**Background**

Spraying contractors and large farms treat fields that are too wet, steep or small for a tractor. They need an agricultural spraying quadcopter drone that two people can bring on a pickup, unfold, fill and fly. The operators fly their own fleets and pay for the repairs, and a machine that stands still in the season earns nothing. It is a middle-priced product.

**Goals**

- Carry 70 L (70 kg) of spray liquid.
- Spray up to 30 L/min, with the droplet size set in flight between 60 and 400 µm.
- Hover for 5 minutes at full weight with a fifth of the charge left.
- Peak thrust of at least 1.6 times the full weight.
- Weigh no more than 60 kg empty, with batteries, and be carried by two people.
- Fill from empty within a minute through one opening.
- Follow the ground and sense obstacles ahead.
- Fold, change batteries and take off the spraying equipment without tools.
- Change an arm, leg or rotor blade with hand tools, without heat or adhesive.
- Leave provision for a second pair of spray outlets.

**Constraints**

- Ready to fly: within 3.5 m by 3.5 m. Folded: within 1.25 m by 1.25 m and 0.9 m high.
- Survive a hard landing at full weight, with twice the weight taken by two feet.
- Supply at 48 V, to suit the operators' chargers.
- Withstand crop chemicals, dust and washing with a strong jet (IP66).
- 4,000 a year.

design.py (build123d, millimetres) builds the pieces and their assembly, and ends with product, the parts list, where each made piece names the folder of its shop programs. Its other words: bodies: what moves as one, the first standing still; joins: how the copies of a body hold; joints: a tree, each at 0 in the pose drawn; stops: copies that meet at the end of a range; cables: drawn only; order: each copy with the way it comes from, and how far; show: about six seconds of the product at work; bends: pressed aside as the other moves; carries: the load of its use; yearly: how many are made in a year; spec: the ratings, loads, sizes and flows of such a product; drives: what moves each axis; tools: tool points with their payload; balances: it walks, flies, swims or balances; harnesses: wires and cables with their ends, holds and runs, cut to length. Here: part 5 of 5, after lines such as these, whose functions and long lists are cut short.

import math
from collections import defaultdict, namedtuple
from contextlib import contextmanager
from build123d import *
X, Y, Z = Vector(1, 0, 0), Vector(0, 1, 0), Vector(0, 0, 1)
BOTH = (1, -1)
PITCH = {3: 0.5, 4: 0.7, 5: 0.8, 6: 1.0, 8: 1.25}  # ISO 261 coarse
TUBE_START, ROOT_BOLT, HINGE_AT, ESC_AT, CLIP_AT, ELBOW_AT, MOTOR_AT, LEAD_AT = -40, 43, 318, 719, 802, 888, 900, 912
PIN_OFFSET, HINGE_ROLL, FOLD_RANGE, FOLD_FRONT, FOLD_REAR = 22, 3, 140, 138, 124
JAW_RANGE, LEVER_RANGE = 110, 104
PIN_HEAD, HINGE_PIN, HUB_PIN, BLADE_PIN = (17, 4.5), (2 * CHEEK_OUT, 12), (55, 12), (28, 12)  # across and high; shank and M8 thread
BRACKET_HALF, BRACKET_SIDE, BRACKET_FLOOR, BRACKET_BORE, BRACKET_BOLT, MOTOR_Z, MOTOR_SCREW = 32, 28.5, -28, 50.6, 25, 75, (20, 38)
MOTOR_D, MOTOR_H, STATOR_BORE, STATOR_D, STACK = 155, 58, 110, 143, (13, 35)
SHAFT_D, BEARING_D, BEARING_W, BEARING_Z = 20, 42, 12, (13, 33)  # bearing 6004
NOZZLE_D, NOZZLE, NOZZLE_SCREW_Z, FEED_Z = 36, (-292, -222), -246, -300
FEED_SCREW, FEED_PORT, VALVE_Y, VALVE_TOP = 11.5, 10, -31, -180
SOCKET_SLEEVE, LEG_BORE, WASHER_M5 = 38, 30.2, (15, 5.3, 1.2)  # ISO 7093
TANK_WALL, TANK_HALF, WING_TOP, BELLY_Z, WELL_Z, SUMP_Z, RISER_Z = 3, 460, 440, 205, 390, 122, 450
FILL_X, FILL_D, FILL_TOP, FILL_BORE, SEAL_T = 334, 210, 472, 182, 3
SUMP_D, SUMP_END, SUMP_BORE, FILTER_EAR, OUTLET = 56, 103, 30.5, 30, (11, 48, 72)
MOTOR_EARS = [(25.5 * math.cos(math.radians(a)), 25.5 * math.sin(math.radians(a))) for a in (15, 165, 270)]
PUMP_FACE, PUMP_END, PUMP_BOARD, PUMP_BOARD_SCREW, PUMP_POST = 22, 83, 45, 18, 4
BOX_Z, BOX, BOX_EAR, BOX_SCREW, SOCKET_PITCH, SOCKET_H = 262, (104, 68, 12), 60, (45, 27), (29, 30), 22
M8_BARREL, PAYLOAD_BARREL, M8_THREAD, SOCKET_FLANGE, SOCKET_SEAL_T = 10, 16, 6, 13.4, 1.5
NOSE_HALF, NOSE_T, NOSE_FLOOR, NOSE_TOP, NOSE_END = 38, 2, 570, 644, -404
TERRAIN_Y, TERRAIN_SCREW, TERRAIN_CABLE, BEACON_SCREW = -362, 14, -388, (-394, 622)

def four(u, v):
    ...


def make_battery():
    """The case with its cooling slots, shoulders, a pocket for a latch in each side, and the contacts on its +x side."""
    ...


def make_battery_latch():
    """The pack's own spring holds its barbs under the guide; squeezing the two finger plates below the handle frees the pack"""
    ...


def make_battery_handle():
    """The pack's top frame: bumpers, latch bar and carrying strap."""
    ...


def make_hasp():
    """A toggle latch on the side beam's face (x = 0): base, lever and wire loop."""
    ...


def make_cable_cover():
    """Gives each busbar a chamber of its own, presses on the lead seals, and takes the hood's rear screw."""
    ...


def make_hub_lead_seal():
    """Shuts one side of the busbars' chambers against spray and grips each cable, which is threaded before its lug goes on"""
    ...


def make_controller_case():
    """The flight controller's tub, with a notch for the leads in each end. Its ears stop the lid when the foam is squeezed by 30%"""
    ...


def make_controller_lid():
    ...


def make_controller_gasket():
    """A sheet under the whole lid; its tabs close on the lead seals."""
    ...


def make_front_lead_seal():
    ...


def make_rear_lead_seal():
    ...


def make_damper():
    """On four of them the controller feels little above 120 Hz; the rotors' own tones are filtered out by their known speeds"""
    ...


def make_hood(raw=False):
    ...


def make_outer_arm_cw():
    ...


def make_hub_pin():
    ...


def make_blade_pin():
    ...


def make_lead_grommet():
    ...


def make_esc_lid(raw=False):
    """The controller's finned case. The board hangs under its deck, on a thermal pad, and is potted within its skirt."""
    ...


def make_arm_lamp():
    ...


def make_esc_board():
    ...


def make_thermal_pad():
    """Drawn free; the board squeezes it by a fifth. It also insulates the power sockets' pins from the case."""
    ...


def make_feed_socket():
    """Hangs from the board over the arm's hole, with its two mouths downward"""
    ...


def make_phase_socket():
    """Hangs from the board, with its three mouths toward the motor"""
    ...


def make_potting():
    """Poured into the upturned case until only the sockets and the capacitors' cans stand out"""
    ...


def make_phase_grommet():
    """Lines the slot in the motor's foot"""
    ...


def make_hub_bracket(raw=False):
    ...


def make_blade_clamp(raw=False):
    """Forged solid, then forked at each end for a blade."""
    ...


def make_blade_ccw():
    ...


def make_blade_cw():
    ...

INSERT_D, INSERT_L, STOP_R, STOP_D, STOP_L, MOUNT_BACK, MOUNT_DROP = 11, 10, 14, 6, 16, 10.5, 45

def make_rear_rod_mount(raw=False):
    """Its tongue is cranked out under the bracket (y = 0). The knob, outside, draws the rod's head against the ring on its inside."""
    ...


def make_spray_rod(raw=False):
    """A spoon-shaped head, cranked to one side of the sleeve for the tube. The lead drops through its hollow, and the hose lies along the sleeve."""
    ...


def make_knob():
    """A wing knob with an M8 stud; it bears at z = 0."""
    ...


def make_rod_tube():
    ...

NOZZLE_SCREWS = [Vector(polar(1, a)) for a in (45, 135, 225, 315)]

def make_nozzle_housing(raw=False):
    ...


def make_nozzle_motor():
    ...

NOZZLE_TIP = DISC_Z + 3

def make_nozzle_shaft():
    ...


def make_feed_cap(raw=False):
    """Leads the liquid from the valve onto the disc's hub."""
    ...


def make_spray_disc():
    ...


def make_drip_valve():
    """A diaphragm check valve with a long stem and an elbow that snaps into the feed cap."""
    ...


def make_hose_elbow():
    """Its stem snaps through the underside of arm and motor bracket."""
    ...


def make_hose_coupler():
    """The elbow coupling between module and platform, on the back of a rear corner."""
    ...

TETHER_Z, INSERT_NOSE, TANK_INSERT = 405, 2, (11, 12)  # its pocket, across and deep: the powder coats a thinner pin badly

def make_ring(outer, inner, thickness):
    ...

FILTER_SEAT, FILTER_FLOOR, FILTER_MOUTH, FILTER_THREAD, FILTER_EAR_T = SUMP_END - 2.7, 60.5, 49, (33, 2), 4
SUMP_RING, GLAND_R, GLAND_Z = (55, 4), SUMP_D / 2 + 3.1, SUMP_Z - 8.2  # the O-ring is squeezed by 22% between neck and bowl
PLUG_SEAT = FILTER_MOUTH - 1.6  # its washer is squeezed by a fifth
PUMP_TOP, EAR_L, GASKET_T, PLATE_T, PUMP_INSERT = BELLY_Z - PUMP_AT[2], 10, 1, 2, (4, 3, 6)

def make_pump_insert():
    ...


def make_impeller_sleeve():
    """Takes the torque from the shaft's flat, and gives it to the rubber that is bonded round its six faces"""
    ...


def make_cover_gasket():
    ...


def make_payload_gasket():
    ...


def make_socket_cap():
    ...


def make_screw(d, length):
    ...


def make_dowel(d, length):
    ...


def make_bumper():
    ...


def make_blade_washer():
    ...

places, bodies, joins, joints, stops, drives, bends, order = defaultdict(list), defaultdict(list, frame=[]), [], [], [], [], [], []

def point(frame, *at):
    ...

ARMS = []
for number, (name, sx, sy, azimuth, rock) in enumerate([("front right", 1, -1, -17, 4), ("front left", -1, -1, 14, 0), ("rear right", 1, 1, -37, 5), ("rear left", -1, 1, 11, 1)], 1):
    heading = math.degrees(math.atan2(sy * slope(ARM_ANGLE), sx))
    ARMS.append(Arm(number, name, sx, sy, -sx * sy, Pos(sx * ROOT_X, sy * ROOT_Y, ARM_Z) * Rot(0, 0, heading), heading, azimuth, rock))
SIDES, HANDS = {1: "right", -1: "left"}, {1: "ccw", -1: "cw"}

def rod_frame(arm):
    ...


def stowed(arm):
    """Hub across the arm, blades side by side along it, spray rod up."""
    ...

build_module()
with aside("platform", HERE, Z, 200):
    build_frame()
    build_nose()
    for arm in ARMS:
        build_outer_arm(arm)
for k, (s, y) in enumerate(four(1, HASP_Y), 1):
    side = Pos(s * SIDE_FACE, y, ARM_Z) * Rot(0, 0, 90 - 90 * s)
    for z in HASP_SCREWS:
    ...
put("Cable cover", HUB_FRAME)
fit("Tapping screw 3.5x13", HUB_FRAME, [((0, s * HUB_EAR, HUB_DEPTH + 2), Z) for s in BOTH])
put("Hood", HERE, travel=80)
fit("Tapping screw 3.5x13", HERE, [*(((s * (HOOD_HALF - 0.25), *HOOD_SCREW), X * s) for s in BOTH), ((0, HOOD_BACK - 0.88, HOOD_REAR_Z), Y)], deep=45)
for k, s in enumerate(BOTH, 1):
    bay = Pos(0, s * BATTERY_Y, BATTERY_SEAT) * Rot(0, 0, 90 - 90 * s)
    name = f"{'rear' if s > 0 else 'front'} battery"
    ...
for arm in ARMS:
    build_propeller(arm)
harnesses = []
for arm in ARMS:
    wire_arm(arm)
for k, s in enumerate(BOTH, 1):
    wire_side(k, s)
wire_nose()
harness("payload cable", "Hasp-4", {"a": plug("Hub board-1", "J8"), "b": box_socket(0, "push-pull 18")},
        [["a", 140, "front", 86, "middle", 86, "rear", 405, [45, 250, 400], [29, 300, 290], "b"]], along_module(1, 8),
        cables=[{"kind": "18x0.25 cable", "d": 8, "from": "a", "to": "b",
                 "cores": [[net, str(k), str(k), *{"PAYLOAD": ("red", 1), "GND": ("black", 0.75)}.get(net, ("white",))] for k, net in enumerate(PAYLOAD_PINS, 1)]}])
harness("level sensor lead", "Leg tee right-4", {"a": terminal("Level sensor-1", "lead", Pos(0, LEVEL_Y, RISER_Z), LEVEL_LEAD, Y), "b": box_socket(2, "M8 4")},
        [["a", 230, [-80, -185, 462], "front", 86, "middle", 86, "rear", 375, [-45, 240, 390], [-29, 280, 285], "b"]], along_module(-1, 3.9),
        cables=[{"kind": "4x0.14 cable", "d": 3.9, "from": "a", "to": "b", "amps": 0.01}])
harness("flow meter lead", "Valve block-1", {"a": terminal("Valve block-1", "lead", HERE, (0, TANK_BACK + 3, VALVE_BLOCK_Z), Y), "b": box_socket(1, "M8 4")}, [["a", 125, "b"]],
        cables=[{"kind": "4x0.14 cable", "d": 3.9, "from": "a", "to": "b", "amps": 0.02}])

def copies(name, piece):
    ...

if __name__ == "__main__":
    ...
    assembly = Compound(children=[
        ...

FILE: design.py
        *copies("Esc lid", make_esc_lid()),  # Esc lid
        *copies("Thermal pad", make_thermal_pad()),  # Thermal pad
        *copies("Esc board", make_esc_board()),  # Esc board
        *copies("Arm lamp", make_arm_lamp()),  # Arm lamp
        *copies("Outer arm cw", make_outer_arm_cw()),  # Outer arm cw
        *copies("Hose elbow", make_hose_elbow()),  # Hose elbow
        *copies("Hose coupler", make_hose_coupler()),  # Hose coupler
        *copies("Lead grommet", make_lead_grommet()),  # Lead grommet
        *copies("Rear rod mount", make_rear_rod_mount()),  # Rear rod mount
        *copies("Stop pin", make_dowel(STOP_D, STOP_L)),  # Stop pin
        *copies("Spray rod", make_spray_rod()),  # Spray rod
        *copies("Rod tube", make_rod_tube()),  # Rod tube
        *copies("Nozzle housing", make_nozzle_housing()),  # Nozzle housing
        *copies("Nozzle motor", make_nozzle_motor()),  # Nozzle motor
        *copies("Nozzle shaft", make_nozzle_shaft()),  # Nozzle shaft
        *copies("Feed cap", make_feed_cap()),  # Feed cap
        *copies("Drip valve", make_drip_valve()),  # Drip valve
        *copies("Spray disc", make_spray_disc()),  # Spray disc
        *copies("Knob", make_knob()),  # Knob
        *copies("Hasp", make_hasp()),  # Hasp
        *copies("Cable cover", make_cable_cover()),  # Cable cover
        *copies("Hub lead seal", make_hub_lead_seal()),  # Hub lead seal
        *copies("Hood", make_hood()),  # Hood
        *copies("Battery", make_battery()),  # Battery
        *copies("Battery handle", make_battery_handle()),  # Battery handle
        *copies("Hub bracket", make_hub_bracket()),  # Hub bracket
        *copies("Bumper", make_bumper()),  # Bumper
        *copies("Blade clamp", make_blade_clamp()),  # Blade clamp
        *copies("Blade washer", make_blade_washer()),  # Blade washer
        *copies("Blade ccw", make_blade_ccw()),  # Blade ccw
        *copies("Blade pin", make_blade_pin()),  # Blade pin
        *copies("Hub pin", make_hub_pin()),  # Hub pin
        *copies("Feed socket", make_feed_socket()),  # Feed socket
        *copies("Phase socket", make_phase_socket()),  # Phase socket
        *copies("Potting", make_potting()),  # Potting
        *copies("Screw M4x35", make_screw(4, 35)),  # Screw M4x35
        *copies("Damper", make_damper()),  # Damper
        *copies("Controller case", make_controller_case()),  # Controller case
        *copies("Controller lid", make_controller_lid()),  # Controller lid
        *copies("Controller gasket", make_controller_gasket()),  # Controller gasket
        *copies("Front lead seal", make_front_lead_seal()),  # Front lead seal
        *copies("Rear lead seal", make_rear_lead_seal()),  # Rear lead seal
        *copies("Tapping screw 2.9x6.5", make_screw(2.9, 6.5)),  # Tapping screw 2.9x6.5
        *copies("Tapping screw 2.9x9.5", make_screw(2.9, 9.5)),  # Tapping screw 2.9x9.5
        *copies("Wide washer M5", make_ring(*WASHER_M5)),  # Wide washer M5
        *copies("Phase grommet", make_phase_grommet()),  # Phase grommet
        *copies("Bearing spacer", make_ring(25, SHAFT_D + 0.2, BEARING_Z[1] - BEARING_Z[0] - BEARING_W)),  # Bearing spacer
        *copies("Impeller sleeve", make_impeller_sleeve()),  # Impeller sleeve
        *copies("Pump insert", make_pump_insert()),  # Pump insert
        *copies("Cover gasket", make_cover_gasket()),  # Cover gasket
        *copies("Payload gasket", make_payload_gasket()),  # Payload gasket
        *copies("Socket cap", make_socket_cap()),  # Socket cap
        *copies("Socket seal", make_ring(M8_BARREL + 5, M8_BARREL, SOCKET_SEAL_T)),  # Socket seal
        *copies("Payload socket seal", make_ring(PAYLOAD_BARREL + 5, PAYLOAD_BARREL, SOCKET_SEAL_T)),  # Payload socket seal
        *copies("Plug washer", make_ring(40, FILTER_THREAD[0], 2)),  # Plug washer
        *copies("Screw M5x50", make_screw(5, 50)),  # Screw M5x50
        *copies("Battery latch", make_battery_latch()),  # Battery latch
        *copies("Blade cw", make_blade_cw()),  # Blade cw
    ])


def made(material, finish, *names, **words):
    return {name: {"folder": name.lower().replace(" ", "_"), "material": material, "finish": finish, **words} for name in names}


def bought(what, material, finish, grams, **words):
    return {"bought": what, "material": material, "finish": finish, "grams": grams, **words}


def thread(d, at, reach, male=False, pitch=None):
    return {"male": male, "d": d, "pitch": pitch or PITCH[d], "from": list(Vector(at)), "to": list(Vector(at) + reach)}


METAL, ANODISED, BLACK, RUBBER, BLUE, STEEL = "#202022 paint", "#202022 anodised aluminium", "#1b1b1d plastic", "black rubber", "#123fb5", "stainless steel"
ROTOR_MOTOR = "frameless outrunner motor set 143 x 22, 36 slots 42 poles, 48 V 4.7 kW"
PUMP_MOTOR = "brushless planetary gear motor 40 mm, 4:1, 48 V 130 W"
NOZZLE_MOTOR = "sealed brushless atomiser motor 36 mm with driver, 48 V 150 W, 0.13 N m, 16000 rpm"
BATTERY = "smart lithium battery 13S 48 V 20 Ah with protection, fuse, thermistor, CAN gauge, latches and power button"

product = {
    "name": "Folding crop-spraying quadcopter, 70 L",
    "yearly": 4000,
    "pieces": {
        **made("aluminium 6061-T6", ANODISED, "Corner", "Side beam", "Cross beam", "Handle bar", "Inner arm ccw", "Inner arm cw", "Outer arm ccw", "Outer arm cw",
               "Motor bracket", "Blade clamp", "Rod tube", "Module side", "Module end", "Leg", "Tank rail"),
        **made("aluminium 5052-H32", ANODISED, "Corner cover", "Root collar", "Nose frame", "Bearing cover"),
        **made("aluminium A380", METAL, "Inner hinge", "Mirrored inner hinge", "Outer hinge", "Mirrored outer hinge", "Clamp jaw", "Esc lid", "Motor base", "Motor bell", "Hub bracket"),
        **made("aluminium A380", "#38383c paint", "Radar bracket"),
        **made("aluminium A380", f"{BLUE} paint", "Clamp lever"),
        **made("PA6-GF30", BLACK, "Handle mount", "Battery guide", "Esc shell", "Stowage clip", "Motor cover", "Rod mount", "Rear rod mount", "Spray rod", "Nozzle housing",
               "Locating post", "Leg socket", "Leg tee left", "Leg tee right", "Foot left", "Foot right", "Pump cover", "Payload box", "Payload lid"),
        **made("PBT-GF30", "#323234 plastic", "Blade ccw", "Blade cw"),
        **made("PP-GF30", BLACK, "Pump body", "Feed cap", "Filter bowl"),
        **made("PC V0", BLACK, "Hub tray", "Cable cover", "Controller case", "Controller lid"),
        **made("PC-ABS", f"{BLUE} plastic", "Hood"),
        **made("PC", "#e4e4e4 plastic", "Arm lamp"),
        **made("acetal (POM)", BLACK, "Spray disc"),
        **made("PP", BLACK, "Strainer"),
        **made("PP", "#242424 plastic", "Fill cap"),
        **made("HDPE", "#d2d2d0 plastic", "Tank", "Neck ring"),
        **made("rubber EPDM", RUBBER, "Cable guide", "Foot cap", "Front lead seal", "Rear lead seal", "Hub lead seal"),
        **made("foam", RUBBER, "Cap seal", "Controller gasket", "Cover gasket", "Payload gasket"),  # closed-cell EPDM sponge
        **made("rubber FKM", RUBBER, "Impeller", "Pump gasket"),
        **made("PPS-GF40", BLACK, "Impeller sleeve"),
        **made("alloy steel 42CrMo4", "nickel", "Motor shaft"),
        **made("bolt steel 23MnB4", "zinc steel", "Hinge pin", threads=[thread(8, (0, 0, -HINGE_PIN[0]), -Z * HINGE_PIN[1], True)]),
        **made("bolt steel 23MnB4", "zinc steel", "Hub pin", threads=[thread(8, (0, 0, -HUB_PIN[0]), -Z * HUB_PIN[1], True)]),
        **made("bolt steel 23MnB4", "zinc steel", "Blade pin", threads=[thread(8, (0, 0, -BLADE_PIN[0]), -Z * BLADE_PIN[1], True)]),
        **made("stainless steel 316", STEEL, "Pump plate"),
        **made("copper", "tin", "Busbar"),
        **made("FR4", "green plastic", "Esc board", "Hub board", "Flight controller", "Payload board", "Pump board"),
        "Stator": bought(ROTOR_MOTOR, "copper", "copper", 860),
        "Magnet ring": bought(ROTOR_MOTOR, "mild steel S235", METAL, 490),
        "Pump motor": bought(PUMP_MOTOR, "aluminium 6061-T6", METAL, 270, threads=[*(thread(3, (x, y, PUMP_END + PUMP_POST), -Z * 8) for x, y in four(PUMP_BOARD_SCREW, PUMP_BOARD_SCREW)),
                                                                                  *(thread(3, (x, y, EAR_L), Z * 9) for x, y in MOTOR_EARS)]),
        "Pump shaft": bought(PUMP_MOTOR, "stainless steel 316", STEEL, 20),
        "Nozzle motor": bought(NOZZLE_MOTOR, "aluminium 6061-T6", METAL, 250, threads=[*(thread(3, out * NOZZLE_D / 2 + Z * NOZZLE_SCREW_Z, -out * 6) for out in NOZZLE_SCREWS),
                                                                                      *(thread(3, (s * FEED_SCREW, 0, NOZZLE[0]), Z * 7) for s in BOTH)]),
        "Nozzle shaft": bought(NOZZLE_MOTOR, "stainless steel 316", STEEL, 14, threads=[thread(3, (0, 0, NOZZLE_TIP), Z * 15)]),
        "Battery": bought(BATTERY, "PC-ABS", "#a4a6a8 plastic", 6500),
        "Battery handle": bought(BATTERY, "PC-ABS", BLACK, 150),
        "Battery latch": bought(BATTERY, "PC-ABS", BLACK, 25),
        "Battery socket": bought("blade battery connector 60 V 250 A (400 A for 30 s) with guide rib, AWG2 leads and two data contacts", "PA6-GF30", BLACK, 110),
        "Antenna": bought("sealed GNSS, cellular and Wi-Fi stub antenna with M8 stud and coax lead", "ASA", BLACK, 30, threads=[thread(8, (0, 0, 0), -Z * 13, True)]),
        "Radar": bought("obstacle radar 100 m with forward USB camera and lamp, 12 V 10 W", "PC", "#28282b plastic", 720),
        "Upward radar": bought("upward radar with status light, 12 V 2 W", "PC", BLACK, 60, threads=[thread(3, (s * (NOSE_HALF - NOSE_T), *BEACON_SCREW), -X * s * 8) for s in BOTH]),
        "Terrain module": bought("terrain radar with downward optical-flow camera, 12 V 3 W", "PC", BLACK, 90, threads=[thread(3, (s * TERRAIN_SCREW, TERRAIN_Y, NOSE_FLOOR), -Z * 8) for s in BOTH]),
        "Level sensor": bought("float level sensor with sealing plug, 3.3 V", "PP", BLACK, 70),
        "Tank insert": bought("heavy-wall knurled and barbed heat-set insert M4 x 11 for soft plastics", "stainless steel 316", STEEL, 7, threads=[thread(4, (0, 0, 0), Z * 11)]),
        "Hasp": bought("over-centre toggle latch clip, stainless, 1 kN", "stainless steel 304", "blackened steel", 55),
        "Hook": bought("keeper hook for a toggle latch, stainless", "stainless steel 304", "blackened steel", 15),
        "Knob": bought("wing knob 48 with stud M8 x 30", "PA6", BLACK, 24, threads=[thread(8, (0, 0, 0), -Z * 30, True)]),
        "Drip valve": bought("anti-drip diaphragm valve 0.2 bar, 15 L/min, with plug-in elbow", "PP", BLACK, 24),
        "Valve block": bought("twin check valve and flow meter block for 16 x 13 hose", "PP", BLACK, 80),
        "Hose elbow": bought("bulkhead elbow for 12 x 9 hose", "PP", BLACK, 3),
        "Hose coupler": bought("quick hose coupling with elbow and mounting tab, 16 x 13 to 12 x 9", "PP", BLACK, 14),
        "Breather": bought("push-in tank breather valve", "PP", BLACK, 13),
        "Filter mesh": bought("strainer cartridge 30 x 46, 50 mesh, on a winged plug M33 x 2 with drain cock", "PP", BLACK, 20,
                              threads=[thread(FILTER_THREAD[0], (0, 0, PLUG_SEAT), Z * (FILTER_FLOOR - PLUG_SEAT), True, FILTER_THREAD[1])]),
        "Filter seal": {"bought": f"ORING {SUMP_RING[0]}x{SUMP_RING[1]}", "material": "rubber FKM", "finish": RUBBER},
        "Plug washer": bought("flat rubber washer 33 x 40 x 2, FKM", "rubber FKM", RUBBER, 1.5),
        "Socket": bought("sealed M8 socket for boards, 4 pins, 60 V 4 A", "PBT-GF30", BLACK, 4, threads=[thread(8, (0, 0, SOCKET_H), -Z * M8_THREAD, pitch=1)]),
        "Socket cap": bought("sealing screw cap M8 x 1", "PA6", BLACK, 0.6, threads=[thread(8, (0, 0, 0), Z * (1 - M8_THREAD), True, 1)]),
        "Socket seal": bought("flat rubber washer 10 x 15 x 1.5", "rubber EPDM", RUBBER, 0.2),
        "Vent membrane": bought("self-adhesive ePTFE vent membrane 10 mm, IP67", "PTFE", "white plastic", 0.05),
        "Payload socket seal": bought("flat rubber washer 16 x 21 x 1.5", "rubber EPDM", RUBBER, 0.3),
        "Payload socket": bought("sealed push-pull socket for boards, 18 pins, 60 V 5 A", "PBT-GF30", BLACK, 9),
        "Shaft seal": bought("rotary lip seal 8 x 16 x 5, FKM", "rubber FKM", RUBBER, 2),
        "Grommet": bought("open grommet for a 25 mm hole", "rubber EPDM", RUBBER, 2),
        "Phase grommet": bought("oval grommet for a 26 x 11 slot", "silicone", RUBBER, 1),
        "Bearing spacer": bought("ground bearing spacer 20 x 25 x 8", "bearing steel 100Cr6", "steel", 11),
        "Lead grommet": bought("strain-relief grommet for an 8 mm hole, bore 4.5", "rubber EPDM", RUBBER, 0.5),
        "Tie mount": bought("self-adhesive cable tie mount 18 x 18", "PA6", BLACK, 0.6),
        "Bumper": bought("self-adhesive rubber bumper 12 x 8", "rubber EPDM", RUBBER, 1),
        "Jaw liner": bought("oil-resistant rubber strip 10 x 4, 70 Shore A, low compression set", "rubber NBR", RUBBER, 4),
        "Thermal pad": bought("self-adhesive insulating thermal pad 92 x 56 x 2.5, 3 W/mK", "silicone", "grey rubber", 32),
        "Potting": bought("clear two-part silicone potting compound", "silicone", "clear", 26),

        "Feed socket": bought("upright board socket for two 6 mm bullet plugs, 60 V 120 A (200 A for 30 s)", "PA6-GF30", BLACK, 7),
        "Phase socket": bought("angled board socket for three 6 mm bullet plugs, 60 V 120 A (200 A for 30 s)", "PA6-GF30", BLACK, 16),
        "Bush": bought("flanged plain bush 10 x 12 x 10, bronze", "phosphor bronze", "bronze", 4.6),
        "Blade washer": bought("acetal thrust washer 10.2 x 30 x 1.5", "acetal (POM)", BLACK, 1.4),
        "Circlip": bought("circlip DIN 471 20 x 1.2", "spring steel", "blackened steel", 1.4),
        "Bearing inner ring": {"bought": "BEARING 6004"},
        "Bearing outer ring": {"bought": "BEARING 6004"},
        "Jaw pin": {"bought": "ISO2338 6x20", "finish": STEEL},
        "Pump insert": {"bought": "INSERT M3x6"},
        "Stop pin": bought(f"knurled pin {STOP_D} x {STOP_L}", "stainless steel 304", STEEL, 3.5),
        "Lever pin": {"bought": "ISO2338 6x28", "finish": STEEL},
        "Washer M8": {"bought": "ISO7089 M8", "finish": STEEL},
        "Wide washer M5": bought("large washer ISO 7093 M5", "stainless steel 304", STEEL, 1.5),
        "Wave washer": {"bought": "DIN137 M6", "finish": STEEL},
        "Threaded insert": bought("flanged knurled heat-set insert M8", "brass", "brass", 5, threads=[thread(8, (0, 0, -1), -Z * INSERT_L)]),
        "Rivet nut": bought("knurled rivet nut M4 with flush head", "stainless steel 304", STEEL, 1.2, threads=[thread(4, (0, 0, -4), -Z * 7)]),
        "Damper": bought("damping foam pad 12 x 12 x 5, adhesive on both faces", "foam", RUBBER, 0.3),
        # Screws that go into tapped metal get threadlocker
        **{name: {"bought": f"{standard} {name.split()[-1]}", "finish": STEEL}
           for kind, standard in (("Screw", "ISO7380"), ("Cap screw", "ISO4762"), ("Tapping screw", "TAPPING"), ("Locknut", "ISO10511")) for name in places if name.startswith(kind)},
    },
    "bodies": dict(bodies),
    "joins": joins,
    "joints": joints,
    "stops": stops,
    "bends": bends,
    "drives": drives,
    "order": order,
    # Supply: 48 V from two 13S packs in parallel (AWG2, 160 A each hovering full), switched and fused inside each pack (its button is the stop).
    #   Each pack reports over CAN, and the flight controller also reads the bus's voltage.
    #   busbars > four speed controllers (AWG6, 80 A hovering full, 190 A for seconds) > stators (AWG6, 85 A); the motors are sensorless and have no brake
    #   rear speed controllers > 5 A fuse > nozzle motors (AWG22, 3 A); the front ones' outlets are spare, for the four-nozzle option
    #   hub board > 10 A fuse > 18-pin cable > payload board > 4 A fuses > pump boards (2.7 A); 3.3 V for the level sensor
    #   hub board > 12 V, 2 A > flight controller, radar, upward radar and terrain module
    # Against water, the speed controllers are potted, and the flight controller, payload hub and pump drivers are shut in on gaskets.
    # The hub is varnished; the sealant that is brushed over its lugs, and over the signal plugs there and on the speed controllers, is left off
    # Each hose is pushed over its tails and tied there. It is drawn from tip to tip, and a bought fitting's tail as thick as the hose on it
    "harnesses": harnesses,
    # Each cap's tether, from a swivel at its middle to a screw in the wing's tip; swivel and eye are left off
    "cables": [{"d": 2, "finish": RUBBER, "through": [[f"{SIDES[s]} cap", [s * FILL_X, 0, FILL_TOP + 20], [0, 0, 1]], ["frame", [s * (TANK_HALF + 20), 0, FILL_TOP], [0, 0, -1]],
                                                      ["frame", [s * (TANK_HALF + 2), 0, TETHER_Z], [-s, 0, 0]]]} for s in BOTH],
    "balances": True,
    "tools": [{"on": "Tank-1", "at": [0, 0, 320], "payload_kg": 70}],
    "carries": [{"on": ["Tank-1"], "newtons": 700}],
    "show": [
        {"move": {**{f"{a.name} rotor": 1080 + stowed(a)[f"{a.name} rotor"] for a in ARMS}, **{f"{a.name} rock": -a.rock for a in ARMS},
                  **{f"{a.name} disc": 2880 for a in ARMS[2:]}, **{f"{side} pump": 1440 for side in SIDES.values()}}, "seconds": 3.5, "steady": True},
        {"move": {**{k: v for a in ARMS for k, v in stowed(a).items() if "rotor" not in k}, **{f"{a.name} lever": LEVER_RANGE for a in ARMS}}, "seconds": 1},
        {"move": {f"{a.name} jaw": JAW_RANGE for a in ARMS}, "seconds": 0.4},
        {"move": {f"{a.name} fold": FOLD_FRONT for a in ARMS[:2]}, "seconds": 1},
        {"move": {f"{a.name} fold": FOLD_REAR - 10 for a in ARMS[2:]}, "seconds": 1}],
    "spec": {"grams": 54000, "volts": 48, "ip": 66,
             "flows": [{"of": "water", "bar": 0.05, "in": [0, 0, SUMP_Z + 20], "out": [OUTLET[0], OUTLET[1] - 2, OUTLET[2]], "bore": 8},
                       {"of": "water", "bar": 0.3, "in": point(rod_frame(ARMS[2]), 0, VALVE_Y, VALVE_TOP - 2), "out": point(rod_frame(ARMS[2]), 0, -10, FEED_Z), "bore": 7}],
             "loads": [{"on": "Motor bell-1", "newtons": 540, "way": [0, 0, 1], "at": point(ARMS[0].frame, MOTOR_AT, 0, MOTOR_Z + MOTOR_H)}]},  # one rotor's peak thrust
}
